We've got a rental firm that lends robot arms to labs and small workshops, and they want a seven-axis lightweight arm with a two-finger gripper and a depth camera at the wrist. Renters treat these things roughly and share the bench with them, no fence. So it has to feel a push at any joint, and it mustn't drop when the power goes. It should hold or move 7 kg all day anywhere it can reach, with the load's centre up to 60 mm past the tool face and 35 mm off its axis. Gripper, camera and fittings are bought or simple, about 1.7 kg, and come on top.

Wrist centre at least 700 mm out from the shoulder, shoulder and elbow folding at least 100° each way, no joint slower than 80°/s, and back to the same point within 0.2 mm. Two people must be able to lift it onto the bench, so 32 kg at most with the tool on. IP54. The cabinet is separate and gives 48 V, 15 A steady. The tool needs 24 V at 3 A, three signal pairs and Ethernet. Renters swap cameras a lot, so that mustn't mean opening the arm. The tool face is ISO 9409-1-50-7-M6. Their benches have four M8 threads on a 184 mm circle, at 45° to the front, and two 6 mm pins on the same circle at the sides.

We'll build 400 a year. It's a premium product: reliability comes before price, but don't be silly. The maker is a turning and milling shop with a small assembly crew. They can't cut gears or wind motors, and big dies won't pay back at this volume. The rental firm wants to repair a dead joint in its own workshop with hand tools.

## Design

## What the load asks of each joint

The worst case is the arm straight and level. I choose two limbs of 400 mm, so the wrist reaches 800 mm. At the required 700 mm the elbow is then still bent by 58°, and the arm can move freely there.

At full stretch the payload sits 800 + 126 + 60 = 986 mm from the shoulder: 7 × 9.81 × 0.986 = 68 Nm. The tool adds about 16 Nm and the arm's own weight an estimated 74 Nm, so A2 must hold 158 Nm. The same sum gives about 72 Nm at the elbow and 17 Nm at the wrist.

## Layout and the choices behind it

Roll and pitch joints alternate from A1 to A7. Each neck carries the next pitch joint on one side only, so the limb can fold past it.

| Choice | Alternative | Why it loses |
|---|---|---|
| Drive in every joint | Motors in the base, belts up the arm | Belts would cross six moving joints and fill the space that the wires need |
| One-sided pitch joints | A fork round each joint | The drive is already 111 mm long; a second cheek and bearing would widen the joint further |
| Strain-wave gears | Planetary gears | 3 arcminutes of backlash move the load 0.8 mm at 886 mm; the limit is 0.2 mm |
| Torque sensor on each output | Reading motor current | With a 30% gear loss, lifting 158 Nm takes 226 Nm from the motor through the ratio; the 68 Nm of friction hides a push of about 70 N at the hand |
| Cored castings | Links milled from solid | A cutter can't reach the curved hollows through the openings |

## Seven drives, drawn in three sizes

| Axis | Holding load, Nm | Motor through gear, Nm | Reducer mean, Nm | Peak limit, Nm |
|---|---|---|---|---|
| A1 | acceleration only | 168 | 140 | 176 |
| A2 | 158 | 168 | 140 | 176 |
| A3, A4 | 72 | 83 | 75 | 110 |
| A5 | 17 | 52 | 75 | 110 |
| A6 | 17 | 23 | 39 | 40 |
| A7 | about 3 | 23 | 39 | 40 |

The motor column is torque × ratio × 0.7, for example 1.5 × 160 × 0.7 = 168 Nm. Ratios are 160 on A1 to A4, 100 on A5 and 120 in the wrist.

A2's reducer is the limit. I drew size 25 because A1 to A5 then share main bearings (66 × 108), seals and link seats. The price is that A2 can't hold the full load at full stretch for ever. So A2 must get a size 32 reducer and a motor a fifth stronger: 1.8 × 160 × 0.7 = 202 Nm against 158 leaves room for error in the estimated weight and gear loss. This costs a wider shoulder, two more castings, and a bearing and seals of its own, which all have still to be worked out. Using the large drive on A3 to A5 as well would add about 0.3 kg of bought parts at each, and load A2 more.

Spring-applied brakes sit on the motor side. At A2, 1.76 Nm × 160 = 282 Nm holds 158 Nm.

## Feeling a push

The flexible cup of each gear drives the hub of a 7075 wheel. Four spokes lead to its rim, which is screwed to the main bearing and the next link. The bearing takes the tilting load, and the spokes take the torque. Eight gauges sit near the spoke roots, where bending is high. At 176 Nm each spoke carries 176 / 4 / 0.02775 = 1,590 N. On an 11 × 8 mm spoke that is about 49 MPa at the root. Even doubled by the 2 mm corners, it stays below the 160 MPa or so that 7075-T6 bears in fatigue.

## Holding a drive where no screwdriver fits

A1's drive is screwed from below through the base, and A2's and A4's through the cap openings. A3 and A5 sit at the closed end of a limb, under an adapter 123 mm across, so neither face can be reached. Eight M4 screws therefore enter from outside at 45° and pull the carrier onto a ledge. At about 5 kN each they press with 28 kN. Even at a low friction coefficient of 0.15, 28,000 × 0.15 × 0.0495 = 208 Nm holds against 110 Nm. A sprung band 30 mm wide covers the heads.

## Pieces, materials and processes

| Pieces | Material | Process | What it asks of the shape |
|---|---|---|---|
| Base, links, wrist housing | A356-T6 | Sand cast with cores, milled | 4 to 5 mm walls, openings that support the cores |
| Stator carriers, media flange, tool plate | 6061-T6 | Turned, drilled | Seats in line on one axis |
| Sensor wheels, link adapters, flange carrier | 7075-T6 | Turned, then milled or drilled | 2 mm corners in the wheels' windows |
| Rotor hubs, output shafts | C45 steel | Turned; shaft journals hardened and ground | Diameters stepped for assembly |
| Caps and covers | ABS | Injection moulded in small tools | One draw direction, 2.5 mm wall |
| Connector panel, floor, board and coupler plates, camera bracket, closing ring | 5052-H32 | Laser cut, some bent | Flat blanks |
| Seam bands | 301 spring steel | Cut and rolled | Slit, sprung into a groove |

A plain 136 mm tube with a 4 mm wall sees about 3 MPa at 176 Nm. There casting sets the wall, not strength. Strength and stiffness round the openings still need a test.

Motors, gears, brakes, bearings, encoders, seals, gripper and camera are bought.

## Wires through turning joints

Every drive is hollow: the steel tube has a 17 mm bore in A1 to A5 and 12 mm in the wrist, which a plastic guide at its mouth narrows to 15 and 10 mm. Supply, bus, stop lines and tool lines run inside. The harness is held once in each link and twists freely between. Round couplers in links 2, 4 and 6 divide the tool's lines for repair.

The camera's cable runs outside under four hook-and-loop straps, so a renter can change the camera without opening anything. It can also snag, so it needs a pull-apart plug at the hand, which isn't in the model yet.

Two separate 48 V stop lines feed the gate drivers and the brake coils. Opening either one stops the motors and closes the brakes.

## Building and repairing it

1. Build and calibrate each sensor wheel, then each drive, on the bench.
2. Screw link 1 to A1 and lower both into the base.
3. Add link 2 with A2, then A3 with link 3; tighten the slanted screws and fit the band. Repeat for the elbow and forearm.
4. Fit both wrist drives to their housing and join it to the forearm.
5. Glue the closing ring into the media flange. Thread the harness with all joints at zero, fit the media flange and rear panel, join the couplers, and close the covers.
6. Set zeros, test the brakes, and mount gripper and camera.

Repair runs backwards to the failed drive. The brake and encoder rings come off with screws, and the rear bearing comes with the brake; the other pressed bearings stay in the drive.

## Check against the brief

| Target | Verdict |
|---|---|
| 7 kg all day, anywhere in reach | Missed. At full stretch A2 needs 158 Nm and holds 140 Nm lastingly; about 5 kg is the lasting limit there. At 700 mm with the hand level it needs about 140 Nm, which leaves no margin. A3 and A4 need 72 of their 75 Nm by estimated weights, too close to count as met: the pieces beyond the elbow must be summed, and larger reducers fitted if they ask for more; to be tested at full load |
| Feels a push at any joint | Sensor in all seven; sensitivity to be tested |
| Shared bench, no fence | Not shown. Contact forces must be measured to ISO/TS 15066 and speeds set by them. The joints' brakes need a release by hand to free a trapped person; none is drawn |
| Stays up without power | Joints met by calculation: weakest ratio at A2, 282 against 158 Nm. With a rack drive alone the load could push the gripper's jaws open, so the gripper has a spring-applied brake too. A sunk button releases it, and the jaws can then be pushed apart by hand to free a finger. With its jaws it may weigh 1.2 kg at most, as A4 has only 3 Nm to spare; its hold on the load is to be tested |
| 700 mm to the wrist | Met, 800 mm |
| Folds 100° each way | Met, 120° |
| 80°/s | Slowest joint rated 98°/s; to be tested under full load |
| Returns within 0.2 mm | To be tested |
| 32 kg | Met on estimate: design mass 25.6 kg, while a sum of all pieces comes nearer 28.3 kg. That leaves 3.7 kg for the changes I ask for; to be weighed with them |
| IP54 | To be tested |
| 48 V, 15 A | To be tested. A2 and A4 lifting together take an estimated 14 A, so the controller limits the sum of all axes |
| Tool power, signals, Ethernet | Provided at three sockets; to be tested |
| Tool face and bench bolts | Tool face met: seven M6 and a 6 mm pin hole on 50 mm, 63 mm spigot, 31.5 mm bore. Bolts met: four M8 on 184 mm at 45°. Pins not shown to fit: both holes are round and reamed to 6 mm, so they can jam; one must become a slot and the other get clearance |
| Workshop repair | Hand-tool access provided; to be tried |
| Rough use, reliability | Not shown; gear and bearing life must be worked out, and knocks tested |
| Price | Not costed; bought parts, castings and moulds must be priced for 400 a year before release |

Weak spots, which all stay open:

- Travel is limited by software only. Past about 130° the shoulder pinches a cable strap, and soon after that the castings touch. For rental use this needs a careful overrun test. Every joint needs hard stops just past its travel, and this need is missed. Their place in each joint has still to be worked out, and a size that takes an overrun at full speed, with the rotor's swing behind the gear; the roll joints may lose a few degrees to them. The model below has neither these stops nor A2's larger drive, and can't be released without them.
- The wrist harness twists hard: A6 turns it 120° over 0.13 m, about 920° a metre. Its life must be tested, on lines rated for that twist; if there are none, the free length must grow.
- The gripper presses with 80 N, so holding 7 kg by friction needs a coefficient of 7 × 9.81 / 160 = 0.43. Its pads' centres also lie 134 mm past the tool face, beyond the 60 mm of the rating. Heavy loads need shaped fingers or a tool of their own, neither of them drawn so far. With the flat pads on, the controller weighs each lift by the torque sensors and refuses more than half of what these pads hold in a slip test on oily steel. That test is still to be done.
- The tool face's threads go right through, and alone they would leave the wrist sealed only with the tool plate on. So a ring 0.5 mm thick closes them from behind, glued into a recess inside the media flange, as the wires there leave it no room below the holes. A screw that goes in more than 7.9 mm pushes it off, so the handbook allows 7.5 mm. Renters may not read it, so this limit must also be engraved by the holes.

design.py (build123d, millimetres) builds the pieces and their assembly, and ends with product, the parts list, where each made piece names the folder of its shop programs. Its other words: bodies: what moves as one, the first standing still; joins: how the copies of a body hold; joints: a tree, each at 0 in the pose drawn; stops: copies that meet at the end of a range; couples: gears, screws, belts and cables; cables: drawn only; order: each copy with the way it comes from, and how far; show: about six seconds of the product at work; stands: false if it is held, hung or bolted down; mounted: what a wall, door or bench holds; part_of: the larger machine; yearly: how many are made in a year; spec: the ratings, loads, sizes and flows of such a product; drives: what moves each axis; tools: tool points with their payload; unit: two parts of one bought reducer or screw. Part 1 of 4:

FILE: design.py
import math
from collections import defaultdict
from functools import cache
from types import SimpleNamespace as Sizes

from build123d import *


# ---------------------------------------------------------------- axes
SHOULDER_HEIGHT, LIMB_LENGTH, HAND_LENGTH = 340, 400, 126
NECK_LENGTH = 183  # from a roll joint's seam to the next pitch axis
BASE_HEIGHT = SHOULDER_HEIGHT - NECK_LENGTH
BULB_LENGTH = LIMB_LENGTH - NECK_LENGTH
WRIST_LENGTH, WRIST_OFFSET = 81, 60  # from the wrist centre to the seams of A7 and A6
FLANGE_LENGTH = HAND_LENGTH - WRIST_LENGTH
POSE = (6, 55, -22, -64, 18, 63, 37)
TRAVEL = (170, 120, 170, 120, 170, 120, 175)
SPEED = (98, 98, 100, 130, 140, 180, 180)
RATIO = (160, 160, 160, 160, 100, 120, 120)
SEAM = 0.8  # gap between two links

# ---------------------------------------------------------------- skin
# A row is one oval section: y and z of its inner end, y and z of its outer end, half its width, and how far it is egg-shaped, in percent.
LIMB_D = 136
NECK_ROWS = ((68, 0, -68, 0, 68, 0), (66, 20, -72, 22, 67, 0), (57, 40, -78, 46, 63, 0), (36, 59, -85, 71, 59, 0), (13, 77, -92, 99, 57, 0), (-2, 95, -99, 130, 57, 0),
             (-6, 107, -105, 165, 61, 0), (-7, 113, -103, 200, 64, 0), (-6, 116, -87, 230, 65, 0), (-4, 117, -59, 245, 66, 0), (-2, 117, -30, 249, 66, 0), (0, 117, 0, 249, 66, 0))
BULB_ROWS = ((0, 66, 0, -66, 66, 0), (2, 66, 27, -66, 66, 0), (4, 66, 55, -63, 66, 2), (6, 68, 86, -50, 66, 7), (7, 72, 109, -23, 64, 12), (7, 78, 115, 15, 61, 10),
             (3, 86, 107, 52, 59, 5), (-6, 98, 96, 88, 59, 0), (-25, 116, 85, 121, 61, 0), (-50, 139, 76, 147, 64, 0), (-64, 163, 70, 168, 67, 0), (-68, 185, 68, 185, 68, 0))
FOREARM_ROWS = ((68, 0, -68, 0, 68, 0), (66, 22, -71, 22, 66, 0), (50, 44, -75, 47, 60, 0), (16, 61, -81, 70, 50, 0), (-26, 78, -87, 93, 43, 0), (-53, 101, -93, 120, 41, 0),
                (-65, 122, -100, 151, 42, 0), (-68, 132, -105, 183, 45, 0), (-66, 135, -100, 212, 47, 0), (-63, 136, -82, 228, 47, 0), (-60, 136, -60, 230, 47, 0))
WRIST_ROWS = ((-60, 47, -60, -47, 47, 0), (-58, 47, -45, -55, 52, 2), (-57, 48, -19, -74, 59, 9), (-56, 49, 15, -88, 63, 16), (-55, 51, 50, -79, 64, 18), (-54, 55, 69, -42, 63, 14),
              (-53, 61, 68, 0, 59, 7), (-52, 70, 58, 44, 55, 2), (-52, 81, 52, 81, 52, 0))
BASE_PROFILE = ((106, 4), (97, 35), (86, 72), (75, 117), (LIMB_D / 2, BASE_HEIGHT))  # radius, height
WALL, BASE_WALL, SHELL_WALL = 4, 5, 2.5
BAND_WIDTH, BAND_T, BAND_SLIT = 30, 0.6, 1
BAND_LIP = 1  # between the band's groove and the seam

# Caps and covers: the skin beyond a plane through (y, z), whose normal is turned from +Y toward +Z by lean.
# Screws (x, v) and the two circles (v, radius) that span the opening lie in that plane; the harness's clip or coupler plate is (v, height above it).
# Each screw lies in a round channel, or those at the sides in an open scoop.
CAP = Sizes(rows=BULB_ROWS, y=48, z=0, lean=-15, screws=((-55, 33), (55, 33), (0, 110)), channel=9, scoop=0, opening=((-1, 56), (70, 28)), posts=(), clips=((74, 0),))
WRIST_CAP = Sizes(rows=WRIST_ROWS, y=3, z=-3, lean=-43, screws=((-52, -28), (52, -28), (0, 70)), channel=8, scoop=13, opening=((-14, 38), (24, 38)), posts=((-46, -10), (46, -10)), clips=())
NECK_COVER = Sizes(rows=NECK_ROWS, y=-71, z=NECK_LENGTH, lean=174, screws=((-30, 60), (30, 60), (0, -51)), channel=6.4, scoop=0, opening=((0, 45), (72, 14)), posts=(), clips=((52, 0),))
FOREARM_COVER = Sizes(rows=FOREARM_ROWS, y=-90, z=NECK_LENGTH, lean=180, screws=((-26, 35), (26, 35), (-33.5, -13), (33.5, -13)), channel=6.4, scoop=0, opening=((0, 31), (41, 15)), posts=(), clips=((36, -7),))
FOAM_T, GASKET_T, STOP_D = 1.5, 1, 5.6  # the gaskets' foam, its gap, and the feet on which a cap stops
RIM_LAND, RIM_FLANGE = 1, 6
GATE_RELIEF = 0.6  # a gasket stands back so far where its cap's gate leaves a vestige
CLIP = Sizes(bore=9.5, t=1, width=8, reach=12)  # a P-clip, and how far its screw stands beside the harness
SHELL_SCREW, SHELL_SEAT, POST_HOLE, BOSS_D, DRAFT = 3, 3, 6.4, 10, 1

# ---------------------------------------------------------------- fastenings
PITCH = {2: 0.4, 2.5: 0.45, 3: 0.5, 4: 0.7, 5: 0.8, 6: 1, 8: 1.25}
CLEARANCE = {2: 2.4, 2.5: 2.9, 3: 3.4, 4: 4.5, 5: 5.5, 6: 6.6, 8: 9}
HEAD_D = {2: 3.8, 2.5: 4.5, 3: 5.5, 4: 7, 5: 8.5, 6: 10, 8: 13}
COUNTERSINK = 2.24  # head over thread, ISO 10642
DRILL_POINT = 140
PRESS, SLIP, PILOT_PLAY = 0.03, 0.04, 0.1  # interference, clearance, and clearance in the links, on the diameter
CENTRED = 0.02  # clearance of the pilots that centre reducer, rotor and encoder rings
STATOR_PRESS, SHAFT_PRESS = 0.09, 0.07  # steel in aluminium: 60 K take 0.05 off the stator's fit
PIN_FIT = 0.02  # a dowel's hole is so much under or over its size
SQUEEZE, GROOVE_W, CORD = 0.2, 2, 1.5  # of the O-rings
LEAD_IN = 0.4
BOLTS = 8  # screws in most circles of a joint; they are class 12.9, and every screw is set in sealing thread lock
HALF_STEP = 180 / BOLTS

# ---------------------------------------------------------------- drive cartridges
# z = 0 is the rear face of the crossed-roller bearing, and the output is on +z. A circle is (diameter, thread).
ARM = dict(  # A1 to A5
    kind="Arm", ring_d=108, split_d=87, ring_bore=66, ring_t=12, proud=2, outer_circle=(98, 4), inner_circle=(76, 5), front_t=22, body_d=84,
    wheel_d=90, wheel_t=8, hub_d=44, window_d=67, hub_circle=(32, 5), tube_d=20, guide_bore=15, cup_d=63, boss_t=8, spline_d=85, spline_circle=(75, 4), spline_bolts=16,
    wave_circle=(28.5, 3), wave_t=7, wave_pilot=2.5, bearing=(35, 47, 7), rear=(35, 44, 5), tail=(20, 27, 4), stator_d=69, gap_d=48, rotor_bore=38, winding=6,
    brake_circle=(76, 3), brake_t=13, disc_d=51, code_d=44, lead_r=29, lead_turn=90, seal=(108, 125, 6), shaft_seal=(20, 25, 3), cup_ring=(62, 3),
    wave_screw=10, hub_screw=12, hub_sunk=3, wheel_screw=(3, 10), output_screw=25, ring_screw=16, pin=(4, 8), groove=(108, -19.5))
HAND = dict(  # A6 and A7
    kind="Wrist", ring_d=80, split_d=64, ring_bore=46, ring_t=9, proud=1.5, outer_circle=(73, 3), inner_circle=(56, 3), front_t=4, body_d=62,
    wheel_d=66, wheel_t=6, hub_d=31, window_d=49, hub_circle=(23, 3), tube_d=15, guide_bore=10, cup_d=43.5, boss_t=6, spline_d=60, spline_circle=(53, 3), spline_bolts=12,
    wave_circle=(20.8, 2), wave_t=5, wave_pilot=2, bearing=(25, 37, 7), rear=(25, 32, 4), tail=(15, 21, 4), stator_d=50, gap_d=36, rotor_bore=29, winding=3.5,
    brake_circle=(56, 2.5), brake_t=9, disc_d=37.5, code_d=40, lead_r=22.5, lead_turn=0, seal=(80, 88, 4), shaft_seal=(15, 19, 3), cup_ring=(43, 2.5),
    wave_screw=6, hub_screw=8, hub_sunk=3.2, wheel_screw=(2, 8), output_screw=18, ring_screw=16, pin=(3, 6), groove=(66, -13))
TUBE_WALL, SPIGOT, GUIDE_T, GUIDE_STEM, GAUGE = 1.5, 1.2, 5.5, 12, (4, 3, 0.2)
RETAINER_T, SHIM_T, BARB, DISC_T, BRAKE_SPIGOT = 1, 0.15, 0.3, 2.5, 3
BUSH_CIRCLE, BUSH_LENGTH = (52, 2.5), 12  # encoder readers stand on bushes behind the brake
CODE_T, CODE_GAP, READER_T, CODE_SCREW = 3, 0.5, 2.5, (2, 3)  # the encoder rings, their air gap, the reader between them, and their set screws


class Drive:
    """One size of cartridge, with the heights that follow from its parts."""

    def __init__(self, **sizes):
        vars(self).update(sizes)
        self.wheel_z = self.ring_t + self.proud
        self.output_z = self.wheel_z + self.wheel_t
        self.guide_lift = max(self.hub_circle[1] - self.hub_sunk, 0)  # the hub's screws stand so far proud of the wheel, for a longer grip
        self.guide_t = GUIDE_T + self.guide_lift
        self.head_d = self.tube_d + 0.5  # the output shaft's head, which centres the cup
        self.cup_ring_z = self.wheel_z - 4
        self.floor_z = self.spline_z - RETAINER_T
        self.hub_z = self.floor_z + self.wave_pilot  # front of the rotor hub
        self.wave_z = self.spline_z + 0.5 + self.wave_t  # front of the wave generator
        self.bearing_z = self.floor_z - self.bearing[2]
        self.stator_z = self.bearing_z - 2.5 - self.winding  # front of the iron
        self.rear_z = self.stator_z - self.stack - self.winding - 1.5
        self.brake_z = self.rear_z - self.brake_t
        self.seal_z = self.brake_z + self.tail[2] + 0.5  # back of the shaft seal
        self.disc_z = self.rear_z - 1  # front faces of the brake disc, the two encoder rings and the readers
        self.motor_code_z = self.brake_z - CODE_GAP
        self.reader_z = self.motor_code_z - CODE_T - CODE_GAP
        self.output_code_z = self.reader_z - READER_T - CODE_GAP
        self.board_z = self.brake_z - BUSH_LENGTH
        self.tube_bore = self.tube_d - 2 * TUBE_WALL


# A motor is (lasting Nm, Nm an ampere), and a reducer (size, type, highest mean Nm, repeated peak Nm); peak is the limit that the controller sets at the joint.
EFFICIENCY = 0.7
LARGE = Drive(name="Large", spline_z=-16, spline_t=10, stack=22, spoke_w=11, motor=(1.5, 0.16), peak=176, gear=(25, "high-torque", 140, 229), grams=(290, 105, 130, 90, 240), **ARM)
MEDIUM = Drive(name="Medium", spline_z=-12, spline_t=7, stack=10, spoke_w=9, motor=(0.74, 0.12), peak=110, gear=(25, "short cup", 75, 110), grams=(170, 60, 90, 70, 150), **ARM)
SMALL = Drive(name="Small", spline_z=-9, spline_t=5.5, stack=8, spoke_w=6, motor=(0.27, 0.09), peak=40, gear=(17, "cup", 39, 54), grams=(65, 22, 30, 25, 50), **HAND)
DRIVES = (LARGE, LARGE, MEDIUM, MEDIUM, MEDIUM, SMALL, SMALL)
FAST = 4  # A5 has a faster reducer than A3 and A4

# Where the cartridges meet the links
WEB_T, WEB_BORE, WEB_STOCK = 7, 86, 1.5  # the webs are cast so much thicker, and faced from behind for the screws' heads
ADAPTER = Sizes(d=123, pilot_d=100, face_z=19, rim_t=5, top_t=6, circle=(116, 4), flange_t=12)
SLANT = Sizes(z=-12, angle=45, screw=(4, 20), seat=11, sunk=13, tap=10.2, lead=3)  # where they enter the carrier; lengths along them
WRIST_BORE, WRIST_COLLAR, WRIST_WEB, A7_RISE = 66, 15, 5, 6

# ---------------------------------------------------------------- boards
BOARD_T = 1.6
DRIVE_BOARD = Sizes(d=76, offset=5, flat=38, bore=14, notch=(25.5, 6), notches=(207, -27))  # a disc off the axis; notches for the leads: how near the axis, how wide, at which angles
SENSOR_BOARD = Sizes(d=40, bore=16, screws=33, socket=(13.5, 0), bridges=(-8, 12))
# Sockets on the drive board. Supply and link (bus and stop lines) have one each toward the hollow shaft and one toward the next board.
PLUGS = dict(supply_bore=(-27.5, 0), supply_edge=(15.6, 30), motor=(0, 30.6), link_bore=(13.5, 0), link_edge=(21, 0), brake=(30, -3), motor_code=(-8.2, -24), output_code=(8.2, -24), torque=(0, -24))
POWER_PLUG = Sizes(mouth=8, reach=16, height=4.2, poles=5, phases=3.5)  # these lie flat: from a socket's middle to its mouth and to its plug's back; above the board's underside; pitches
SIGNAL_PLUG, LINK_PLUG = 6.5, 9  # these stand: where their wires leave, above the board's underside
# It carries both wrist boards under the cap, and the wrist's couplers in a leg that is bent down at corner; extra widens it on the side of the supply's coupler
BOARD_PLATE = Sizes(length=102, bar=14, width=46, extra=6, t=1.5, bore=18, v=-22, post=18, gaps=(6, 15), corner=28, radius=1.5, leg=17, row=11)
# Round M8 sockets and plugs (IEC 61076-2-104). Their crimped contacts pass the hollow shafts bare, and are then pushed into the inserts
COUPLER = Sizes(d=9.5, back=9, length=13, thread=8, pitch=1, nose=5, hole=8.2, apart=11)
COUPLER_PLATE = Sizes(width=12, t=BOARD_PLATE.t, row=-11)  # it carries the couplers of links 2 and 4, so far from its screw
WRIST_COUPLERS, BULB_COUPLERS = (-2, -1, 0, 1), (-1, 0, 1)  # places in the row; the wrist's first is for the supply, whose plug doesn't pass the shaft of A6

# ---------------------------------------------------------------- base
FOOT_T, FOOT_BORE, FOOT_CIRCLE, FOOT_PIN = 12, 136, (184, 8), 6
SCOOP_D, SCOOP_Z, SPOT_D, SPOT_Z, FOOT_BEVEL = 22, 18, 18, 15, 2
FOOT_BOLT, WASHER_T = 25, 1.6
TABLE_Z = FOOT_BOLT - SPOT_Z - WASHER_T  # the bolts go this far into the table that the base stands on
FLOOR = Sizes(d=160, t=2, recess=5, circle=(148, 3), tap=4)
HOUSING = Sizes(back=110, width=100, height=130, corner=10)
PANEL = Sizes(width=80, height=108, t=4, corner=6, z=66, border=13, screw=4)
DRIVE_SOCKET, DATA_SOCKETS, EARTH_AT = (0, 14), ((18, -24), (0, -24), (-18, -24)), (19, 34)  # across and up from the panel's middle

# ---------------------------------------------------------------- media flange and tool
MEDIA = Sizes(d=104, bevel=2, bore=98, ledge_z=22.5, room_d=81, ceiling_z=36.5, shoulder_z=39, circle=(90, 3), seat_z=27.5, scoop_d=7, port_z=28.5, ports=(-45, 0, 45))
MEDIA_RING, TOOL_RING = (83, 1), (58, 1.5)  # O-rings under the media flange and the tool plate: bore and cord
CLOSING_RING = Sizes(bore=40, d=60, t=0.5, sunk=0.6)  # behind the tool face's holes, in a recess so deep
TOOL_FACE = Sizes(d=63, bore=31.5, depth=6.2, circle=(50, 6), pin=6)  # ISO 9409-1-50-7-M6
TOOL_PLATE = Sizes(d=88, t=9, spigot=4)
# The tool plate's pin: its head's length, play, two lands and width across the relief; its collar, and that collar's counterbore
DIAMOND = Sizes(head=6, play=0.03, land=1.8, across=4.6, collar=(8, 2), sunk=(8.5, 2.1))
GRIPPER = Sizes(length=146, width=50, height=70, screws=(68, 38), stroke=55, gap=7, sockets=24, cover=4, light=(6, 32), row=(20, 56), release=(-50, 32, 10))  # its end covers' thickness, its light (diameter, height), its row of screws (pitch, height), and its brake's release button (place, height, diameter)
JAW = Sizes(length=16, width=26, sunk=10, tang=(6, 16), rack=(70, 4), pinion=10)
FINGER = Sizes(length=76, root=32, tip=20, t=7, holes=(14, 8), pad=(16, 40, 3))  # the pad keeps the finger's edges off the inside of a mug
CAMERA = Sizes(length=170, depth=30, height=36, y=66, screws=80, vent=(26, 3.5), vent_pitch=9)
BRACKET = Sizes(width=130, t=3, radius=3, z=7, leg=28, reach=54, screws=80)
LOCK_WASHER = Sizes(bore=4.4, d=7.6, t=1.8)  # under the screws that hold the bracket to the gripper

# Straps for the camera's cable: y and z where their plane meets the limb's inner and outer side, and the place of their eye in that plane
UPPER_STRAP = ((-28, 118), (79, 140), (67, 0))
ELBOW_STRAP = ((4, 86), (86, 121), (-65, 0))
FOREARM_STRAP = ((-52, 98), (-90, 110), (15, -26))
STRAP_W, STRAP_T, EYE_D, FLANGE_STRAP_Z = 10, 2, 6, 17
SPARE_LOOP = Sizes(radius=100, start=(15, 110), steps=24)  # of the camera's cable on the table; it starts so far beside and before the plug


# ---------------------------------------------------------------- helpers
def smooth(rows, steps=3):
    """More rows, on curves through the given ones."""
    ends = [tuple(2 * a - b for a, b in zip(*pair)) for pair in (rows[:2], rows[:-3:-1])]
    run = [ends[0], *rows, ends[1]]
    between = lambda four, t: tuple(b + t / 2 * (c - a + t * (2 * a - 5 * b + 4 * c - d + t * (3 * (b - c) + d - a))) for a, b, c, d in zip(*four))
    return [between(run[k:k + 4], i / steps) for k in range(len(rows) - 1) for i in range(steps)] + [rows[-1]]


def inset(rows, wall):
    """The rows of the face that lies wall inside."""
    out = []
    for k, row in enumerate(rows):
        before, after, ends = rows[max(k - 1, 0)], rows[min(k + 1, len(rows) - 1)], []
        for i, j in ((0, 2), (2, 0)):
            normal = Vector(after[i + 1] - before[i + 1], before[i] - after[i]).normalized()
            normal *= wall * math.copysign(1, normal.dot(Vector(row[j] - row[i], row[j + 1] - row[i + 1])))
            ends += [row[i] + normal.X, row[i + 1] + normal.Y]
        out.append((*ends, row[4] - wall, row[5]))
    return out


def section(y0, z0, y1, z1, half, egg):
    """One side of an oval section."""
    inner, middle, step = Vector(0, y0, z0), Vector(0, (y0 + y1) / 2, (z0 + z1) / 2), math.pi / 12
    points = [middle + (inner - middle) * math.cos(k * step) + Vector(half * math.sin(k * step) * (1 + egg / 100 * math.cos(k * step)), 0, 0) for k in range(13)]
    ways = [Vector(half * step * (way + egg / 100), 0, 0) for way in (1, -1)]
    return Edge.make_spline(points, ways, parameters=list(range(13)), scale=False)


@cache
def limb(rows, wall=0):
    """A limb's solid, lofted through sections that fan round its bend; with wall, the room inside it."""
    sections = [section(*row) for row in (inset(smooth(rows), wall) if wall else smooth(rows))]
    side = Shell.make_loft([Wire([edge]) for edge in sections]).face()
    ends = [Face(Wire([edge, edge.mirror(Plane.YZ)])) for edge in (sections[0], sections[-1])]
    return Solid(Shell([side, side.mirror(Plane.YZ), *ends]))


def rim_plane(shell):
    lean = math.radians(shell.lean)
    return Plane((0, shell.y, shell.z), x_dir=(-1, 0, 0), z_dir=(0, math.cos(lean), math.sin(lean)))


FLIP = Rot(180, 0, 0)
PITCHED = Rot(90, 0, 0)  # turns +Z to -Y
PITCH_SEAM = Pos(0, 0, NECK_LENGTH) * PITCHED
WRIST_SEAM = Pos(0, -WRIST_OFFSET, 0) * PITCHED
LOW = (Align.CENTER, Align.CENTER, Align.MIN)


def broken(outline):
    """Corners (radius, z) of a half section that is given as (diameter, z) or (diameter, z, chamfer)."""
    points, corners = [Vector(p[0] / 2, p[1]) for p in outline], []
    for k, (point, given) in enumerate(zip(points, outline)):
        sides = (points[k - 1], points[(k + 1) % len(points)])
        corners += [point + (side - point).normalized() * given[2] for side in sides] if len(given) > 2 else [point]
    return [(p.X, p.Y) for p in corners]


def turned(outline, at=Location()):
    """A solid of revolution about the z axis of at."""
    with BuildPart() as part:
        with BuildSketch(Plane.XZ):
            with BuildLine():
                Polyline(broken(outline), close=True)
            make_face()
        revolve(axis=Axis.Z)
    return part.part.solid().moved(at)


def stepped(*steps, at=Location()):
    """A solid core through the steps (diameter, z) or (diameter, z, chamfer)."""
    return turned([(0, steps[0][1]), *steps, (0, steps[-1][1])], at)


def disc(d, z0, z1, at=Location()):
    return stepped((d, z0), (d, z1), at=at)


def mouth(d, z, way):
    """The three steps of a bore's lead-in at z; the bore runs on along way."""
    return (d + 2 * LEAD_IN, z - way), (d + 2 * LEAD_IN, z), (d, z + way * LEAD_IN)


def circle(d, z, count=BOLTS, start=0, flip=False):
    """Places on a bolt circle. Their z axes point out of the work: up, or down if flipped."""
    return [Rot(0, 0, start + 360 * k / count) * Pos(d / 2, 0, z) * (FLIP if flip else Location()) for k in range(count)]


def radial(d, z, angles):
    return [Rot(0, 0, angle) * Pos(d / 2, 0, z) * Rot(0, 90, 0) for angle in angles]


def on(frame, places):
    return [frame * place for place in places]


REAM_RUN_OUT = 1.6


def tap_drill(thread):
    return round(thread - PITCH[thread], 2)


def drill_depth(thread, depth):
    return depth + 2 * PITCH[thread]


def tapped(places, thread, depth):
    """Blind tapped holes, with the drill's run-out and point."""
    core, floor = tap_drill(thread), -drill_depth(thread, depth)
    tool = turned([(0, 0), (thread, 0), (thread, -depth), (core, -depth), (core, floor), (0, floor - core / 2 / math.tan(math.radians(DRILL_POINT / 2)))])
    return [tool.moved(place) for place in places]


def reamed(places, d, depth):
    """Blind pin holes, with the drill's run-out and point."""
    core, floor = round(d - 0.2, 1), -depth - REAM_RUN_OUT
    tool = turned([(0, 0), (d, 0), (d, -depth), (core, -depth), (core, floor), (0, floor - core / 2 / math.tan(math.radians(DRILL_POINT / 2)))])
    return [tool.moved(place) for place in places]


def drilled(places, d, depth, above=0):
    tool = disc(d, -depth, above)
    return [tool.moved(place) for place in places]


def counterbored(places, thread, depth, sunk):
    tool = stepped((CLEARANCE[thread], -depth), (CLEARANCE[thread], -sunk), (HEAD_D[thread] + 0.5, -sunk), (HEAD_D[thread] + 0.5, 0))
    return [tool.moved(place) for place in places]


def countersunk(places, thread, depth):
    head = COUNTERSINK * thread
    tool = stepped((CLEARANCE[thread], -depth), (CLEARANCE[thread], (CLEARANCE[thread] - head) / 2), (head + 2, 1))
    return [tool.moved(place) for place in places]


def opening(shell):
    """The opening under a cap, in the plane of its rim."""
    (v0, r0), (v1, r1) = shell.opening
    rise = (r0 - r1) / (v1 - v0)
    low, high = [(r * math.sqrt(1 - rise ** 2), v + r * rise) for v, r in shell.opening]
    with BuildSketch() as sketch:
        with BuildLine():
            ThreePointArc((-low[0], low[1]), (0, v0 - r0), low)
            Line(low, high)
            ThreePointArc(high, (0, v1 + r1), (-high[0], high[1]))
            Line((-high[0], high[1]), (-low[0], low[1]))
        make_face()
    return sketch.sketch.face()


def rim_places(shell, spots, height=0):
    return [rim_plane(shell).location * Pos(x, v, height) for x, v in spots]


def clip_places(shell, x=0):
    return [rim_plane(shell).location * Pos(x, v, height) for v, height in shell.clips]


def rim_taps(shell):
    return rim_places(shell, shell.screws + shell.posts) + clip_places(shell, -CLIP.reach)


def slab(plane, z0, z1, size=600):
    return Solid.make_box(size, size, z1 - z0, Plane(plane.from_local_coords((-size / 2, -size / 2, z0)), plane.x_dir, plane.z_dir))


# ---------------------------------------------------------------- links
RIM_TAP = 7  # depth of the threads under caps and covers
OUTPUT_TAP, PIN_DEPTH = 8.5, 4


def cored(shell, collars):
    """The room that the core leaves in a link: all but its wall, the flange under the cap and the collars at the joints."""
    plane = rim_plane(shell)
    with BuildPart() as room:
        add(limb(shell.rows, WALL))
        add(slab(plane, -RIM_FLANGE, 150), mode=Mode.SUBTRACT)
        add(drilled(rim_places(shell, shell.screws + shell.posts), BOSS_D, RIM_TAP + WALL), mode=Mode.SUBTRACT)
        extrude(opening(shell).moved(plane.offset(-RIM_FLANGE - 1).location), RIM_FLANGE + 6, dir=plane.z_dir)
        add(collars, mode=Mode.SUBTRACT)
    return room.part


def clip_lug(shell, stock=0):
    """It reaches into the opening and carries the harness's clip or coupler plate."""
    with BuildPart() as lug:
        with BuildSketch(rim_plane(shell).offset(stock)):
            with Locations((BOSS_D / 2 - CLIP.reach, shell.clips[0][0])):
                RectangleRounded(30, BOSS_D, 4, align=(Align.MAX, Align.CENTER))
        extrude(amount=-stock - RIM_TAP - WALL)
    return lug.part


def roll_collar():
    return disc(2 * LIMB_D, -5, ADAPTER.face_z + ADAPTER.flange_t)


def roll_mouth():
    """Seal seat, room for the adapter, and the adapter's pilot bore."""
    seat, step, room = LARGE.seal[1], SEAM + LARGE.seal[2], ADAPTER.d + 0.6
    return stepped(*mouth(seat, SEAM, 1), (seat, step), (room, step), (room, ADAPTER.face_z), *mouth(ADAPTER.pilot_d, ADAPTER.face_z, 1)[1:], (ADAPTER.pilot_d, ADAPTER.face_z + ADAPTER.flange_t + 1))


def adapter_holes():
    return circle(ADAPTER.circle[0], ADAPTER.face_z, start=HALF_STEP, flip=True)


def output_holes(drive, z):
    return circle(drive.inner_circle[0], z, start=HALF_STEP)


def mount_holes(z):
    return circle(LARGE.outer_circle[0], z, start=HALF_STEP, flip=True)


def ring_holes(drive, z):
    return circle(drive.outer_circle[0], z)


def output_pin(drive, z, flip=False):
    """Dowels clock the link on the wheel, the cartridge in its seat and the link on the adapter."""
    return circle(drive.inner_circle[0], z, 1, flip=flip)


def seat_pin(drive, z, flip=False):
    return circle(drive.outer_circle[0], z, 1, HALF_STEP * (drive is SMALL), flip)


def adapter_pin(z):
    return circle(ADAPTER.circle[0], z, 1, flip=True)


SLANT_TURNS = [HALF_STEP * (2 * k + 0.5) for k in range(BOLTS)]


def slant_holes(out):
    """Places on the slanted screws, so far outside the carrier."""
    return [place * Rot(0, SLANT.angle, 0) * Pos(0, 0, out) for place in radial(LARGE.ring_d, SLANT.z, SLANT_TURNS)]


def pilot_depth(drive):
    """A link's pilot takes the wheel before the dowel meets its hole."""
    return drive.pin[1] / 2 + 1


def back_face(drive):
    """Diameter to which a web is faced behind the wheel's screws."""
    return drive.inner_circle[0] + 12


def eased(places, d, depth):
    """Dowel holes with a lead-in."""
    tool = stepped(*mouth(d, 0, -1)[1:], (d, -depth))
    return [tool.moved(place) for place in places]


def carrier_seat(at, bore, web_t, faced):
    """The seat of an arm cartridge's front ring, the bore through the web behind it, and the web's back, faced to a diameter."""
    d, t = LARGE.ring_d, LARGE.front_t
    return stepped(*mouth(d, 0, -1), (d, -t), (bore, -t), (bore, -t - web_t), (faced, -t - web_t), (faced, -t - web_t - WEB_STOCK - 1), at=at)


NECK_RECESS = 120


@cache
def neck_room():
    back = LARGE.output_z + WEB_T + WEB_STOCK
    return cored(NECK_COVER, [roll_collar(), disc(LIMB_D - 7, -5, back, PITCH_SEAM), clip_lug(NECK_COVER)])


@cache
def make_neck_link():
    """Links 1 and 3: from a roll joint sideways to a pitch joint."""
    drive, plane = LARGE, rim_plane(NECK_COVER)
    seat, step, floor, back = drive.seal[1], SEAM + drive.seal[2], drive.output_z - pilot_depth(drive), drive.output_z + WEB_T
    with BuildPart() as link:
        add(limb(NECK_ROWS))
        add([slab(plane, 0, 150), disc(2 * LIMB_D, -5, SEAM), disc(LIMB_D + 4, -5, SEAM, PITCH_SEAM)], mode=Mode.SUBTRACT)
        add(neck_room(), mode=Mode.SUBTRACT)
        add(roll_mouth(), mode=Mode.SUBTRACT)
        add(stepped(*mouth(seat, SEAM, 1), (seat, step), (NECK_RECESS, step), (NECK_RECESS, floor), *mouth(drive.wheel_d, floor, 1)[1:], (drive.wheel_d, drive.output_z),
                    (drive.ring_bore, drive.output_z), (drive.ring_bore, back), (back_face(drive), back), (back_face(drive), back + WEB_STOCK + 1), at=PITCH_SEAM), mode=Mode.SUBTRACT)
        add(tapped(adapter_holes(), ADAPTER.circle[1], OUTPUT_TAP), mode=Mode.SUBTRACT)
        add(reamed(adapter_pin(ADAPTER.face_z), LARGE.pin[0] + PIN_FIT, PIN_DEPTH), mode=Mode.SUBTRACT)
        add(drilled(on(PITCH_SEAM, output_holes(drive, back)), CLEARANCE[drive.inner_circle[1]], WEB_T), mode=Mode.SUBTRACT)
        add(eased(on(PITCH_SEAM, output_pin(drive, drive.output_z, True)), drive.pin[0] + PIN_FIT, WEB_T), mode=Mode.SUBTRACT)
        add(tapped(rim_taps(NECK_COVER), SHELL_SCREW, RIM_TAP), mode=Mode.SUBTRACT)
    return link.part


ROLL_SEAT = Pos(0, 0, BULB_LENGTH)
BAND_Z, BAND_SEAT = BULB_ROWS[-1][1], LIMB_D - 2 * BAND_T
LEDGE_T, LEDGE_BORE = 5, 90  # behind the roll cartridge's front ring


@cache
def bulb_room():
    back = LARGE.front_t + WEB_T + WEB_STOCK
    return cored(CAP, [disc(LIMB_D - 7, -back, 5, PITCHED), disc(2 * LIMB_D, BAND_Z - 1, BULB_LENGTH), clip_lug(CAP)])


def bulb_relief():
    """Room beside the roll cartridge's motor."""
    z = BULB_LENGTH - LARGE.front_t - LEDGE_T
    return stepped((LIMB_D - 3 * WALL, BAND_Z - 2), (LIMB_D - 3 * WALL, BAND_Z), (LARGE.ring_d - 2, z))


@cache
def make_bulb_link():
    """Links 2 and 4: they house a pitch cartridge and the next roll cartridge."""
    back = LARGE.front_t + WEB_T
    with BuildPart() as link:
        add(limb(BULB_ROWS))
        add(stepped((BAND_SEAT, BAND_Z), (BAND_SEAT, BULB_LENGTH - BAND_LIP), (LIMB_D, BULB_LENGTH - BAND_LIP), (LIMB_D, BULB_LENGTH)))
        add(slab(rim_plane(CAP), 0, 150), mode=Mode.SUBTRACT)
        add(bulb_room(), mode=Mode.SUBTRACT)
        add(bulb_relief(), mode=Mode.SUBTRACT)
        add([carrier_seat(PITCHED, WEB_BORE, WEB_T, LARGE.ring_d), carrier_seat(ROLL_SEAT, LEDGE_BORE, LEDGE_T + 1, LEDGE_BORE + 1)], mode=Mode.SUBTRACT)
        add(drilled(on(PITCHED, mount_holes(-back)), CLEARANCE[LARGE.outer_circle[1]], WEB_T), mode=Mode.SUBTRACT)
        for seat in (PITCHED, ROLL_SEAT):
            add(eased(on(seat, seat_pin(LARGE, -LARGE.front_t)), LARGE.pin[0] + PIN_FIT, WEB_T), mode=Mode.SUBTRACT)
        add(counterbored(on(ROLL_SEAT, slant_holes(SLANT.seat + SLANT.sunk)), SLANT.screw[0], SLANT.lead + SLANT.seat + SLANT.sunk, SLANT.sunk), mode=Mode.SUBTRACT)
        add(tapped(rim_taps(CAP), SHELL_SCREW, RIM_TAP), mode=Mode.SUBTRACT)
    return link.part


FOREARM_SEAM = Pos(0, 0, NECK_LENGTH) * WRIST_SEAM
SPOT_FACE = 62  # round the screws of A6
# Under the cover the cheek is solid but for the harness's channel: its width, the (y, z) of its floor, and the heights between which the hollow narrows to it
CHEEK = Sizes(channel=18, floor=((-54, 100), (-73, 128), (-83, 141)), funnel=(95, 122))


def cheek():
    (low, high), side = CHEEK.funnel, CHEEK.channel / 2
    with BuildPart() as fill:
        with BuildSketch(Plane.XZ):
            Polygon((LIMB_D / 3, low), (LIMB_D / 2, low), (LIMB_D / 2, NECK_LENGTH), (side, NECK_LENGTH), (side, high), align=None)
            mirror(about=Plane.YZ)
        extrude(amount=-FOREARM_COVER.y)
        with BuildSketch(Plane.YZ):
            Polygon((CHEEK.floor[0][0], NECK_LENGTH), (CHEEK.floor[-1][0], NECK_LENGTH), *CHEEK.floor[::-1], align=None)
        extrude(amount=CHEEK.channel, both=True)
    return fill.part


@cache
def forearm_room():
    plane = rim_plane(FOREARM_COVER)
    with BuildPart() as room:
        add(cored(FOREARM_COVER, [roll_collar(), cheek(), slab(Plane.XY, CHEEK.floor[-1][1], 2 * NECK_LENGTH)]))
        extrude(opening(FOREARM_COVER).moved(plane.location), FOREARM_COVER.y - CHEEK.floor[-1][0], dir=plane.z_dir)
    return room.part


@cache
def make_forearm():
    """Link 5: one cheek that carries the wrist."""
    drive, back = SMALL, SMALL.output_z + WRIST_WEB
    seat, step, room, floor = drive.seal[1], SEAM + drive.seal[2], drive.ring_d + 3, drive.output_z - pilot_depth(drive)
    with BuildPart() as link:
        add(limb(FOREARM_ROWS))
        add([slab(rim_plane(FOREARM_COVER), 0, 150), disc(2 * LIMB_D, -5, SEAM), disc(seat + 10, -5, SEAM, FOREARM_SEAM)], mode=Mode.SUBTRACT)
        add(forearm_room(), mode=Mode.SUBTRACT)
        add(roll_mouth(), mode=Mode.SUBTRACT)
        add(stepped(*mouth(seat, SEAM, 1), (seat, step), (room, step), (room, floor), *mouth(drive.wheel_d, floor, 1)[1:], (drive.wheel_d, drive.output_z),
                    (drive.ring_bore, drive.output_z), (drive.ring_bore, back), (SPOT_FACE, back), (SPOT_FACE, 30), at=FOREARM_SEAM), mode=Mode.SUBTRACT)
        add(tapped(adapter_holes(), ADAPTER.circle[1], OUTPUT_TAP), mode=Mode.SUBTRACT)
        add(reamed(adapter_pin(ADAPTER.face_z), LARGE.pin[0] + PIN_FIT, PIN_DEPTH), mode=Mode.SUBTRACT)
        add(drilled(on(FOREARM_SEAM, output_holes(drive, back)), CLEARANCE[drive.inner_circle[1]], WRIST_WEB), mode=Mode.SUBTRACT)
        add(eased(on(FOREARM_SEAM, output_pin(drive, drive.output_z, True)), drive.pin[0] + PIN_FIT, WRIST_WEB), mode=Mode.SUBTRACT)
        add(tapped(rim_taps(FOREARM_COVER), SHELL_SCREW, RIM_TAP), mode=Mode.SUBTRACT)
    return link.part


HAND_SEAT = Pos(0, 0, WRIST_LENGTH + A7_RISE)
HAND_FACE = WRIST_LENGTH + A7_RISE - SMALL.front_t  # the boss on which A7's carrier lies
WRIST_TAP = 7.5


@cache
def wrist_room():
    collars = [disc(SMALL.seal[1] + 4, -WRIST_COLLAR, 5, WRIST_SEAM), disc(2 * LIMB_D, HAND_FACE - WRIST_COLLAR + 3, HAND_FACE)]
    with BuildPart() as room:
        add(cored(WRIST_CAP, collars))
        add(disc(WRIST_BORE + 3, SMALL.board_z, -WRIST_COLLAR, WRIST_SEAM))
        add(disc(WRIST_BORE + 3, WRIST_LENGTH - 45, HAND_FACE - WRIST_COLLAR + 3))
    return room.part


@cache
def make_wrist_housing():
    """Link 6: it houses the cartridges of A6 and A7."""
    drive = SMALL
    with BuildPart() as link:
        add(limb(WRIST_ROWS))
        add(disc(drive.ring_d, WRIST_LENGTH - 1, HAND_FACE))
        add(slab(rim_plane(WRIST_CAP), 0, 150), mode=Mode.SUBTRACT)
        add(wrist_room(), mode=Mode.SUBTRACT)
        add(stepped((drive.ring_d + 1, 1), (drive.ring_d + 1, -drive.front_t), *mouth(WRIST_BORE, -drive.front_t, -1)[1:], (WRIST_BORE, -WRIST_COLLAR - 1), at=WRIST_SEAM), mode=Mode.SUBTRACT)
        add(stepped(*mouth(WRIST_BORE, HAND_FACE, -1), (WRIST_BORE, HAND_FACE - WRIST_COLLAR)), mode=Mode.SUBTRACT)
        for seat in (WRIST_SEAM, HAND_SEAT):
            add(tapped(on(seat, ring_holes(drive, -drive.front_t)), drive.outer_circle[1], WRIST_TAP), mode=Mode.SUBTRACT)
            add(reamed(on(seat, seat_pin(drive, -drive.front_t)), drive.pin[0] + PIN_FIT, PIN_DEPTH), mode=Mode.SUBTRACT)
        add(tapped(rim_taps(WRIST_CAP), SHELL_SCREW, RIM_TAP), mode=Mode.SUBTRACT)
    return link.part


# ---------------------------------------------------------------- caps, covers, bands
def rim_outline(shell):
    """The outline of a cap's rim, in its own plane."""
    with BuildPart():
        add(rim_plane(shell).to_local_coords(limb(shell.rows)))
        above = split(bisect_by=Plane.XY.offset(GASKET_T + RIM_LAND), keep=Keep.TOP)
    return above, above.faces().filter_by(Plane.XY).sort_by(Axis.Z)[0]


def cone(d, z0, z1, way):
    """A core pin or a boss, with its draft."""
    return stepped((d, z0), (d + 2 * way * (z1 - z0) * math.tan(math.radians(DRAFT)), z1))


def channels(shell, z, wall=0):
    """The screws' channels and scoops from the height z on; with wall, the bosses round them."""
    cores = []
    for x, v in shell.screws:
        if x and shell.scoop:
            with BuildPart() as scoop:
                with BuildSketch(Plane.XY.offset(z)):
                    with Locations((x + math.copysign(shell.scoop, x), v)):
                        SlotCenterToCenter(2 * shell.scoop, shell.scoop + 2 * wall)
                extrude(amount=90, taper=-DRAFT)
            cores.append(scoop.part)
        else:
            cores.append(cone(shell.channel + 1.2 * wall, z, 90, 0.6 if wall else 0.5).moved(Pos(x, v)))
    return cores


def shell_outside(shell):
    """A cap before it is hollowed: the skin above its rim, on a narrow land, with the screws' channels and feet."""
    above, rim = rim_outline(shell)
    with BuildPart() as outside:
        add(above)
        extrude(rim, RIM_LAND, dir=(0, 0, -1))
        with Locations(*shell.screws):
            add(disc(STOP_D, 0, GASKET_T))
            add(disc(CLEARANCE[SHELL_SCREW], 0, SHELL_SEAT), mode=Mode.SUBTRACT)
        add(channels(shell, SHELL_SEAT), mode=Mode.SUBTRACT)
    return outside.part


def shell_room(shell):
    """The hollow of a cap, less the bosses round the channels."""
    with BuildPart() as room:
        add(rim_plane(shell).to_local_coords(limb(shell.rows, SHELL_WALL)))
        split(bisect_by=Plane.XY.offset(GASKET_T), keep=Keep.TOP)
        add(channels(shell, 0, SHELL_WALL), mode=Mode.SUBTRACT)
    return room.part.solids().sort_by(SortBy.VOLUME)[-1]


def moulded_shell(shell):
    with BuildPart() as cap:
        add(shell_outside(shell))
        add(shell_room(shell), mode=Mode.SUBTRACT)
    return cap.part


def gasket(shell):
    """As cut; the cap sinks a third into it."""
    rim = rim_outline(shell)[1]
    with BuildPart() as sheet:
        extrude(rim.moved(Pos(0, 0, -GASKET_T - RIM_LAND)), FOAM_T, dir=(0, 0, 1))
        extrude(opening(shell), FOAM_T, dir=(0, 0, 1), mode=Mode.SUBTRACT)
        split(bisect_by=Plane((0, rim.bounding_box().min.Y + GATE_RELIEF, 0), z_dir=(0, 1, 0)), keep=Keep.TOP)
        with Locations(*shell.screws):
            Hole(STOP_D / 2 + 0.1)
        if shell.posts:
            with Locations(*shell.posts):
                Hole(POST_HOLE / 2)
    return sheet.part


def make_cap():
    return moulded_shell(CAP)


def make_wrist_cap():
    return moulded_shell(WRIST_CAP)


def make_neck_cover():
    return moulded_shell(NECK_COVER)


def make_forearm_cover():
    return moulded_shell(FOREARM_COVER)


def make_cap_gasket():
    return gasket(CAP)


def make_wrist_gasket():
    return gasket(WRIST_CAP)


def make_neck_gasket():
    return gasket(NECK_COVER)


def make_forearm_gasket():
    return gasket(FOREARM_COVER)


def make_band():
    """A slit spring band that hides the slanted screws. It is rolled a tenth tighter than its groove."""
    with BuildPart() as band:
        with BuildSketch():
            Circle(LIMB_D / 2)
            Circle(BAND_SEAT / 2, mode=Mode.SUBTRACT)
            with Locations((-LIMB_D / 2, 0)):
                Rectangle(10, BAND_SLIT, mode=Mode.SUBTRACT)
        extrude(amount=BAND_WIDTH)
    return band.part


def strap(rows, through):
    """Hook-and-loop tape round a limb, with an eye for the cable."""
    plane = strap_plane(through)
    with BuildPart() as tape:
        add(limb(rows, -STRAP_T) & slab(plane, -STRAP_W / 2, STRAP_W / 2))
        add(disc(EYE_D + 2 * STRAP_T, -STRAP_W / 2 + 1, STRAP_W / 2 - 1, strap_eye(through)))
        add(limb(rows), mode=Mode.SUBTRACT)
        add(disc(EYE_D, -STRAP_W, STRAP_W, strap_eye(through)), mode=Mode.SUBTRACT)
    return tape.part


def strap_plane(through):
    inner, outer = (Vector(0, *point) for point in through[:2])
    across = (outer - inner).normalized() * math.copysign(1, outer.Y - inner.Y)
    return Plane((inner + outer) / 2, x_dir=(1, 0, 0), z_dir=(0, -across.Z, across.Y))


def strap_eye(through):
    return strap_plane(through).location * Pos(*through[2], 0)


def make_upper_strap():
    return strap(BULB_ROWS, UPPER_STRAP)


def make_elbow_strap():
    return strap(BULB_ROWS, ELBOW_STRAP)


def make_forearm_strap():
    return strap(FOREARM_ROWS, FOREARM_STRAP)


FLANGE_EYE = Pos(0, -MEDIA.d / 2 - STRAP_T - EYE_D / 2, FLANGE_STRAP_Z)


def make_flange_strap():
    with BuildPart() as tape:
        add(disc(MEDIA.d + 2 * STRAP_T, FLANGE_STRAP_Z - STRAP_W / 2, FLANGE_STRAP_Z + STRAP_W / 2))
        add(disc(EYE_D + 2 * STRAP_T, 1 - STRAP_W / 2, STRAP_W / 2 - 1, FLANGE_EYE))
        add([disc(MEDIA.d, 0, FLANGE_LENGTH), disc(EYE_D - 0.2, -STRAP_W, STRAP_W, FLANGE_EYE)], mode=Mode.SUBTRACT)
    return tape.part


# ---------------------------------------------------------------- base
BASE_SEAT = Pos(0, 0, BASE_HEIGHT)
PANEL_AT = Plane((-HOUSING.back, 0, PANEL.z), x_dir=(0, -1, 0), z_dir=(-1, 0, 0)).location
PANEL_SCREWS = [(x * (PANEL.width - PANEL.border) / 2, y * (PANEL.height - PANEL.border) / 2) for x in (-1, 1) for y in (-1, 0, 1)]
PANEL_FLANGE, PANEL_TAP, FOOT_PIN_DEPTH = 10, 6.5, 7


def flare(wall, z0, z1):
    """The base's bell, or the room inside it."""
    with BuildPart() as bell:
        with BuildSketch(Plane.XZ):
            with BuildLine():
                side = Spline([(r - wall, z) for r, z in BASE_PROFILE])
                Polyline(side @ 1, (0, BASE_HEIGHT), (0, 0), (BASE_PROFILE[0][0] - wall + 0.5, 0), side @ 0)
            make_face()
            with Locations((0, z0)):
                Rectangle(300, z1 - z0, align=(Align.CENTER, Align.MIN), mode=Mode.INTERSECT)
        revolve(axis=Axis.Z)
    return bell.part


def foot_holes(z):
    return circle(FOOT_CIRCLE[0], z, 4, 45)


def housing_plan(inside=0):
    with BuildSketch() as plan:
        with Locations((-HOUSING.back / 2 - 10, 0)):
            RectangleRounded(HOUSING.back - 5 - 2 * inside, HOUSING.width + 8 - 2 * inside, HOUSING.corner + 5 - inside)
    return plan.sketch


SOLE_D = 2 * (BASE_PROFILE[0][0] + 0.5 - FOOT_BEVEL)


def foot_bevel():
    """What is cut off round the edge of the foot."""
    high = 2 * FOOT_BEVEL
    with BuildPart() as waste:
        add(slab(Plane.XY, 0, high))
        add(stepped((SOLE_D, 0), (SOLE_D + 2 * high, high)), mode=Mode.SUBTRACT)
        extrude(housing_plan(FOOT_BEVEL), high, taper=-45, mode=Mode.SUBTRACT)
    return waste.part


def base_outside():
    """The bell with the connector housing behind it and the four scoops for the bolts."""
    with BuildPart() as base:
        add(flare(0, 0, BASE_HEIGHT))
        extrude(housing_plan(), HOUSING.height, taper=2)
        with Locations(foot_holes(SCOOP_Z)):
            add(cone(SCOOP_D, 0, BASE_HEIGHT, 1.5), mode=Mode.SUBTRACT)
    return base.part


def base_room():
    top = BASE_HEIGHT - LARGE.front_t - WEB_T - WEB_STOCK
    window = PANEL.width - 2 * PANEL.border, PANEL.height - 2 * PANEL.border
    with BuildPart() as room:
        add(flare(BASE_WALL, FOOT_T, top))
        with Locations((-HOUSING.back / 2, 0, FOOT_T)):
            Box(HOUSING.back - 2 * PANEL_FLANGE, HOUSING.width - 2 * BASE_WALL, HOUSING.height - FOOT_T - BASE_WALL, align=LOW)
        with Locations(foot_holes(0)):
            add(cone(SCOOP_D + 2 * BASE_WALL, 0, BASE_HEIGHT, 1.5), mode=Mode.SUBTRACT)
        with BuildSketch(Plane(PANEL_AT).offset(12)):
            RectangleRounded(*window, PANEL.corner)
        extrude(amount=-PANEL_FLANGE - 13)
        add(disc(FOOT_BORE, -5, FOOT_T + 1))
    return room.part


def floor_holes(z):
    return circle(FLOOR.circle[0], z, 4, flip=True)


def pin_holes():
    return circle(FOOT_CIRCLE[0], 0, 2, 90, flip=True)


def make_base():
    back = LARGE.front_t + WEB_T
    with BuildPart() as base:
        add(base_outside())
        add([slab(Plane(PANEL_AT), 0, 50), foot_bevel()], mode=Mode.SUBTRACT)
        add(base_room(), mode=Mode.SUBTRACT)
        add([carrier_seat(BASE_SEAT, WEB_BORE, WEB_T, LARGE.ring_d), disc(FLOOR.d + 1, 0, FLOOR.recess)], mode=Mode.SUBTRACT)
        add(drilled(on(BASE_SEAT, mount_holes(-back)), CLEARANCE[LARGE.outer_circle[1]], WEB_T), mode=Mode.SUBTRACT)
        add(eased(on(BASE_SEAT, seat_pin(LARGE, -LARGE.front_t)), LARGE.pin[0] + PIN_FIT, WEB_T), mode=Mode.SUBTRACT)
        add(drilled(foot_holes(SCOOP_Z), CLEARANCE[FOOT_CIRCLE[1]], SCOOP_Z), mode=Mode.SUBTRACT)
        add(drilled(foot_holes(SCOOP_Z), SPOT_D, SCOOP_Z - SPOT_Z), mode=Mode.SUBTRACT)
        add(reamed(pin_holes(), FOOT_PIN, FOOT_PIN_DEPTH), mode=Mode.SUBTRACT)
        add(tapped(floor_holes(FLOOR.recess), FLOOR.circle[1], FLOOR.tap), mode=Mode.SUBTRACT)
        add(tapped([PANEL_AT * Pos(*spot) for spot in PANEL_SCREWS], PANEL.screw, PANEL_TAP), mode=Mode.SUBTRACT)
    return base.part


def make_floor_plate():
    with BuildPart() as plate:
        Cylinder(FLOOR.d / 2, FLOOR.t, align=LOW)
        with PolarLocations(FLOOR.circle[0] / 2, 4):
            Hole(CLEARANCE[FLOOR.circle[1]] / 2)
    return plate.part


def make_floor_gasket():
    with BuildPart() as sheet:
        Cylinder(FLOOR.d / 2, FOAM_T, align=LOW)
        Hole(FOOT_BORE / 2)
        with PolarLocations(FLOOR.circle[0] / 2, 4):
            Hole(FLOOR.circle[1])
    return sheet.part


DRIVE_SOCKET_THREAD, DATA_SOCKET_THREAD, TOOL_SOCKET_THREAD, EARTH_THREAD = 20, 12, 8, 4  # sockets have a pitch of 1


TOOL_SOCKET_NOSE, PORT_CONE, TOOL_PLUG, GRIPPER_PLUG, OUTSIDE_D, USB_Z = 6, 11, (4.5, 22), (8, 26), 4, 4  # a plug is (nut, length)

def make_panel():
    with BuildPart() as panel:
        with BuildSketch():
            RectangleRounded(PANEL.width, PANEL.height, PANEL.corner)
        extrude(amount=PANEL.t)
        for spots, d in ((PANEL_SCREWS, CLEARANCE[PANEL.screw]), ([DRIVE_SOCKET], DRIVE_SOCKET_THREAD), (DATA_SOCKETS, DATA_SOCKET_THREAD), ([EARTH_AT], EARTH_THREAD)):
            with Locations(*spots):
                Hole(d / 2)
    return panel.part


def make_panel_gasket():
    with BuildPart() as sheet:
        with BuildSketch():
            RectangleRounded(PANEL.width, PANEL.height, PANEL.corner)
            RectangleRounded(PANEL.width - 2 * PANEL.border, PANEL.height - 2 * PANEL.border, PANEL.corner, mode=Mode.SUBTRACT)
        extrude(amount=FOAM_T)
        with Locations(*PANEL_SCREWS):
            Hole(PANEL.screw)
    return sheet.part


def stop_ring(thread):
    """It sits in a hole of the gasket, so that the screw clamps metal. DIN 988."""
    with BuildPart() as part:
        Cylinder(thread, GASKET_T, align=LOW)
        Hole(thread / 2 + 0.05)
    return part.part


LUG_T, LUG_LENGTH, NUT, BONDED_T = 0.8, 14, (7, 3.2), 1  # the earth stud's ring terminal, nut and seal


def make_bonded_seal():
    """Its rubber lip stands proud of the steel ring on both sides."""
    proud = 0.15
    with BuildPart() as seal:
        add(turned([(4.1, -proud), (5.6, -proud), (5.6, 0), (7.2, 0), (7.2, BONDED_T), (5.6, BONDED_T), (5.6, BONDED_T + proud), (4.1, BONDED_T + proud)]))
    return seal.part


def make_earth_lug():
    with BuildPart() as lug:
        with BuildSketch():
            Circle(EARTH_THREAD)
            Rectangle(4, LUG_LENGTH, align=(Align.CENTER, Align.MIN))
            Circle(EARTH_THREAD / 2 + 0.15, mode=Mode.SUBTRACT)
        extrude(amount=LUG_T)
        with Locations((0, LUG_LENGTH, 0)):
            Box(4, 6, 4, align=(Align.CENTER, Align.MAX, Align.MIN))
    return lug.part


def make_nut():
    with BuildPart() as nut:
        with BuildSketch():
            RegularPolygon(NUT[0] / 2, 6, major_radius=False)
        extrude(amount=NUT[1])
        Hole(EARTH_THREAD / 2)
    return nut.part


def socket(thread, behind, collar, front):
    """A round panel socket with its key; z = 0 is the face of the wall."""
    with BuildPart() as body:
        add(stepped((thread, -behind, 0.5), (thread, 0), *([(collar, 0), (collar, 3), (thread, 3)] if collar else []), (thread, front, 0.4)))
        add(disc(0.75 * thread, front / 3, front), mode=Mode.SUBTRACT)
        with Locations((0, 0.36 * thread, front / 3)):
            Box(0.12 * thread, 0.14 * thread, front / 2, align=LOW)
    return body.part


def make_drive_socket():
    return socket(DRIVE_SOCKET_THREAD, 12, 26, 20)


def make_data_socket():
    return socket(DATA_SOCKET_THREAD, 10, 16, 13)


def make_tool_socket():
    """Its collar draws up in a cone."""
    with BuildPart() as body:
        add(socket(TOOL_SOCKET_THREAD, 9, 0, TOOL_SOCKET_NOSE))
        add(stepped((TOOL_SOCKET_THREAD, (TOOL_SOCKET_THREAD - PORT_CONE) / 2), (PORT_CONE, 0), (PORT_CONE, 1)))
    return body.part


def plug(thread, nut, length):
    """A cord's moulded end, with its coupling nut from z = 0 on."""
    with BuildPart() as body:
        add(stepped((thread + 2.5, 0, 0.3), (thread + 2.5, nut + 3), (thread + 1, nut + 3), (thread + 1, length - 7), (OUTSIDE_D + 1.5, length)))
        add(disc(thread, 0, nut), mode=Mode.SUBTRACT)
    return body.part


def make_tool_plug():
    return plug(TOOL_SOCKET_THREAD, *TOOL_PLUG)


def make_gripper_plug():
    return plug(DATA_SOCKET_THREAD, *GRIPPER_PLUG)


def make_camera_plug():
    with BuildPart() as body:
        Box(15, 24, 2 * USB_Z, align=(Align.CENTER, Align.MAX, Align.CENTER))
        fillet(body.edges().filter_by(Axis.Y), 2)
        with Locations((0, -30, 0)):
            Box(12, 12, 4.5)  # USB type A
    return body.part


# ---------------------------------------------------------------- cartridges: made pieces
BRAKE_TAP, MOUNT_TAP = 2.5, 2.5  # thread depths, in diameters
BREAK, FLATS_UNDER = 0.3, 2.4


def spline_tap(drive):
    return 2.6 * drive.spline_circle[1]


def wave_tap(drive):
    return 2.5 * drive.wave_circle[1] + 0.5


def spline_holes(drive, z):
    return circle(drive.spline_circle[0], z, drive.spline_bolts)


def brake_holes(drive, z):
    return circle(drive.brake_circle[0], z, 4, HALF_STEP, flip=True)


def wave_holes(drive, z):
    return circle(drive.wave_circle[0], z, 4)


def hub_holes(drive, z):
    return circle(drive.hub_circle[0], z, start=HALF_STEP)


def wheel_holes(drive, z):
    """Two screws keep the wheel on the main bearing, with all holes in line, until the link is screwed through both."""
    return circle(drive.inner_circle[0], z, 2, 135)


def wheel_tap(drive):
    return 2 * drive.wheel_screw[0] + 1.5


def bush_holes(z):
    return circle(BUSH_CIRCLE[0], z, 4, 45, flip=True)


def carrier_outline(drive):
    """Outside from the rear to the spigot, then the seats of rigid ring, ball bearing and stator."""
    ring, spigot, seat, lip = drive.ring_d - PILOT_PLAY, drive.split_d + 2 - CENTRED, drive.bearing[1] - PRESS / 2, drive.bearing[1] - 2.5
    stator, winding_z = drive.stator_d - STATOR_PRESS, drive.stator_z + drive.winding + 0.5
    pilot = [(WRIST_BORE - SLIP, drive.bearing_z), (WRIST_BORE - SLIP, -drive.front_t)] if drive is SMALL else [(drive.body_d, -drive.front_t)]
    waist = [(drive.body_d, drive.bearing_z - 2)] if drive is SMALL else []
    return [(drive.body_d, drive.rear_z, BREAK), *waist, *pilot, (ring, -drive.front_t, 0.6), (ring, 0, BREAK), (spigot, 0), (spigot, SPIGOT, BREAK),
            (drive.spline_d + CENTRED, SPIGOT, BREAK), (drive.spline_d + CENTRED, drive.floor_z),
            (seat, drive.floor_z, LEAD_IN), (seat, drive.bearing_z), (lip, drive.bearing_z), (lip, winding_z), (drive.stator_d - 1.5, winding_z),
            (drive.stator_d - 1.5, drive.stator_z), (stator, drive.stator_z), (stator, drive.rear_z, LEAD_IN)]


def groove_floor(drive):
    return drive.groove[0] - 2 * CORD * (1 - SQUEEZE)


def carrier(drive):
    """An O-ring seals it in the link, and flange sealant against the main bearing."""
    seat, z = drive.groove
    with BuildPart() as part:
        add(turned(carrier_outline(drive)))
        add(turned([(groove_floor(drive), z), (seat, z), (seat, z + GROOVE_W), (groove_floor(drive), z + GROOVE_W)]), mode=Mode.SUBTRACT)
        add(tapped(spline_holes(drive, drive.floor_z), drive.spline_circle[1], spline_tap(drive)), mode=Mode.SUBTRACT)
        add(tapped(brake_holes(drive, drive.rear_z), drive.brake_circle[1], BRAKE_TAP * drive.brake_circle[1]), mode=Mode.SUBTRACT)
        thread = drive.outer_circle[1]
        if drive is SMALL:
            add(drilled(ring_holes(drive, 0), CLEARANCE[thread], drive.front_t), mode=Mode.SUBTRACT)
            add(drilled(seat_pin(drive, 0), drive.pin[0] - PIN_FIT, drive.front_t), mode=Mode.SUBTRACT)
        else:
            add(tapped(ring_holes(drive, 0) + mount_holes(-drive.front_t), thread, MOUNT_TAP * thread), mode=Mode.SUBTRACT)
            add(reamed(seat_pin(drive, -drive.front_t, True), drive.pin[0] - PIN_FIT, PIN_DEPTH + 0.5), mode=Mode.SUBTRACT)
        if drive is MEDIUM:
            add(tapped(slant_holes(SLANT.lead), SLANT.screw[0], SLANT.lead + SLANT.tap), mode=Mode.SUBTRACT)
    return part.part


def retainer(drive):
    """Clamped under the rigid ring, it holds the rotor bearing in against the wave generator's thrust."""
    with BuildPart() as part:
        Cylinder(drive.spline_d / 2 - 0.3, RETAINER_T, align=LOW)
        Hole((drive.bearing[1] - 2.5) / 2)
        with PolarLocations(drive.spline_circle[0] / 2, drive.spline_bolts):
            Hole(CLEARANCE[drive.spline_circle[1]] / 2)
    return part.part
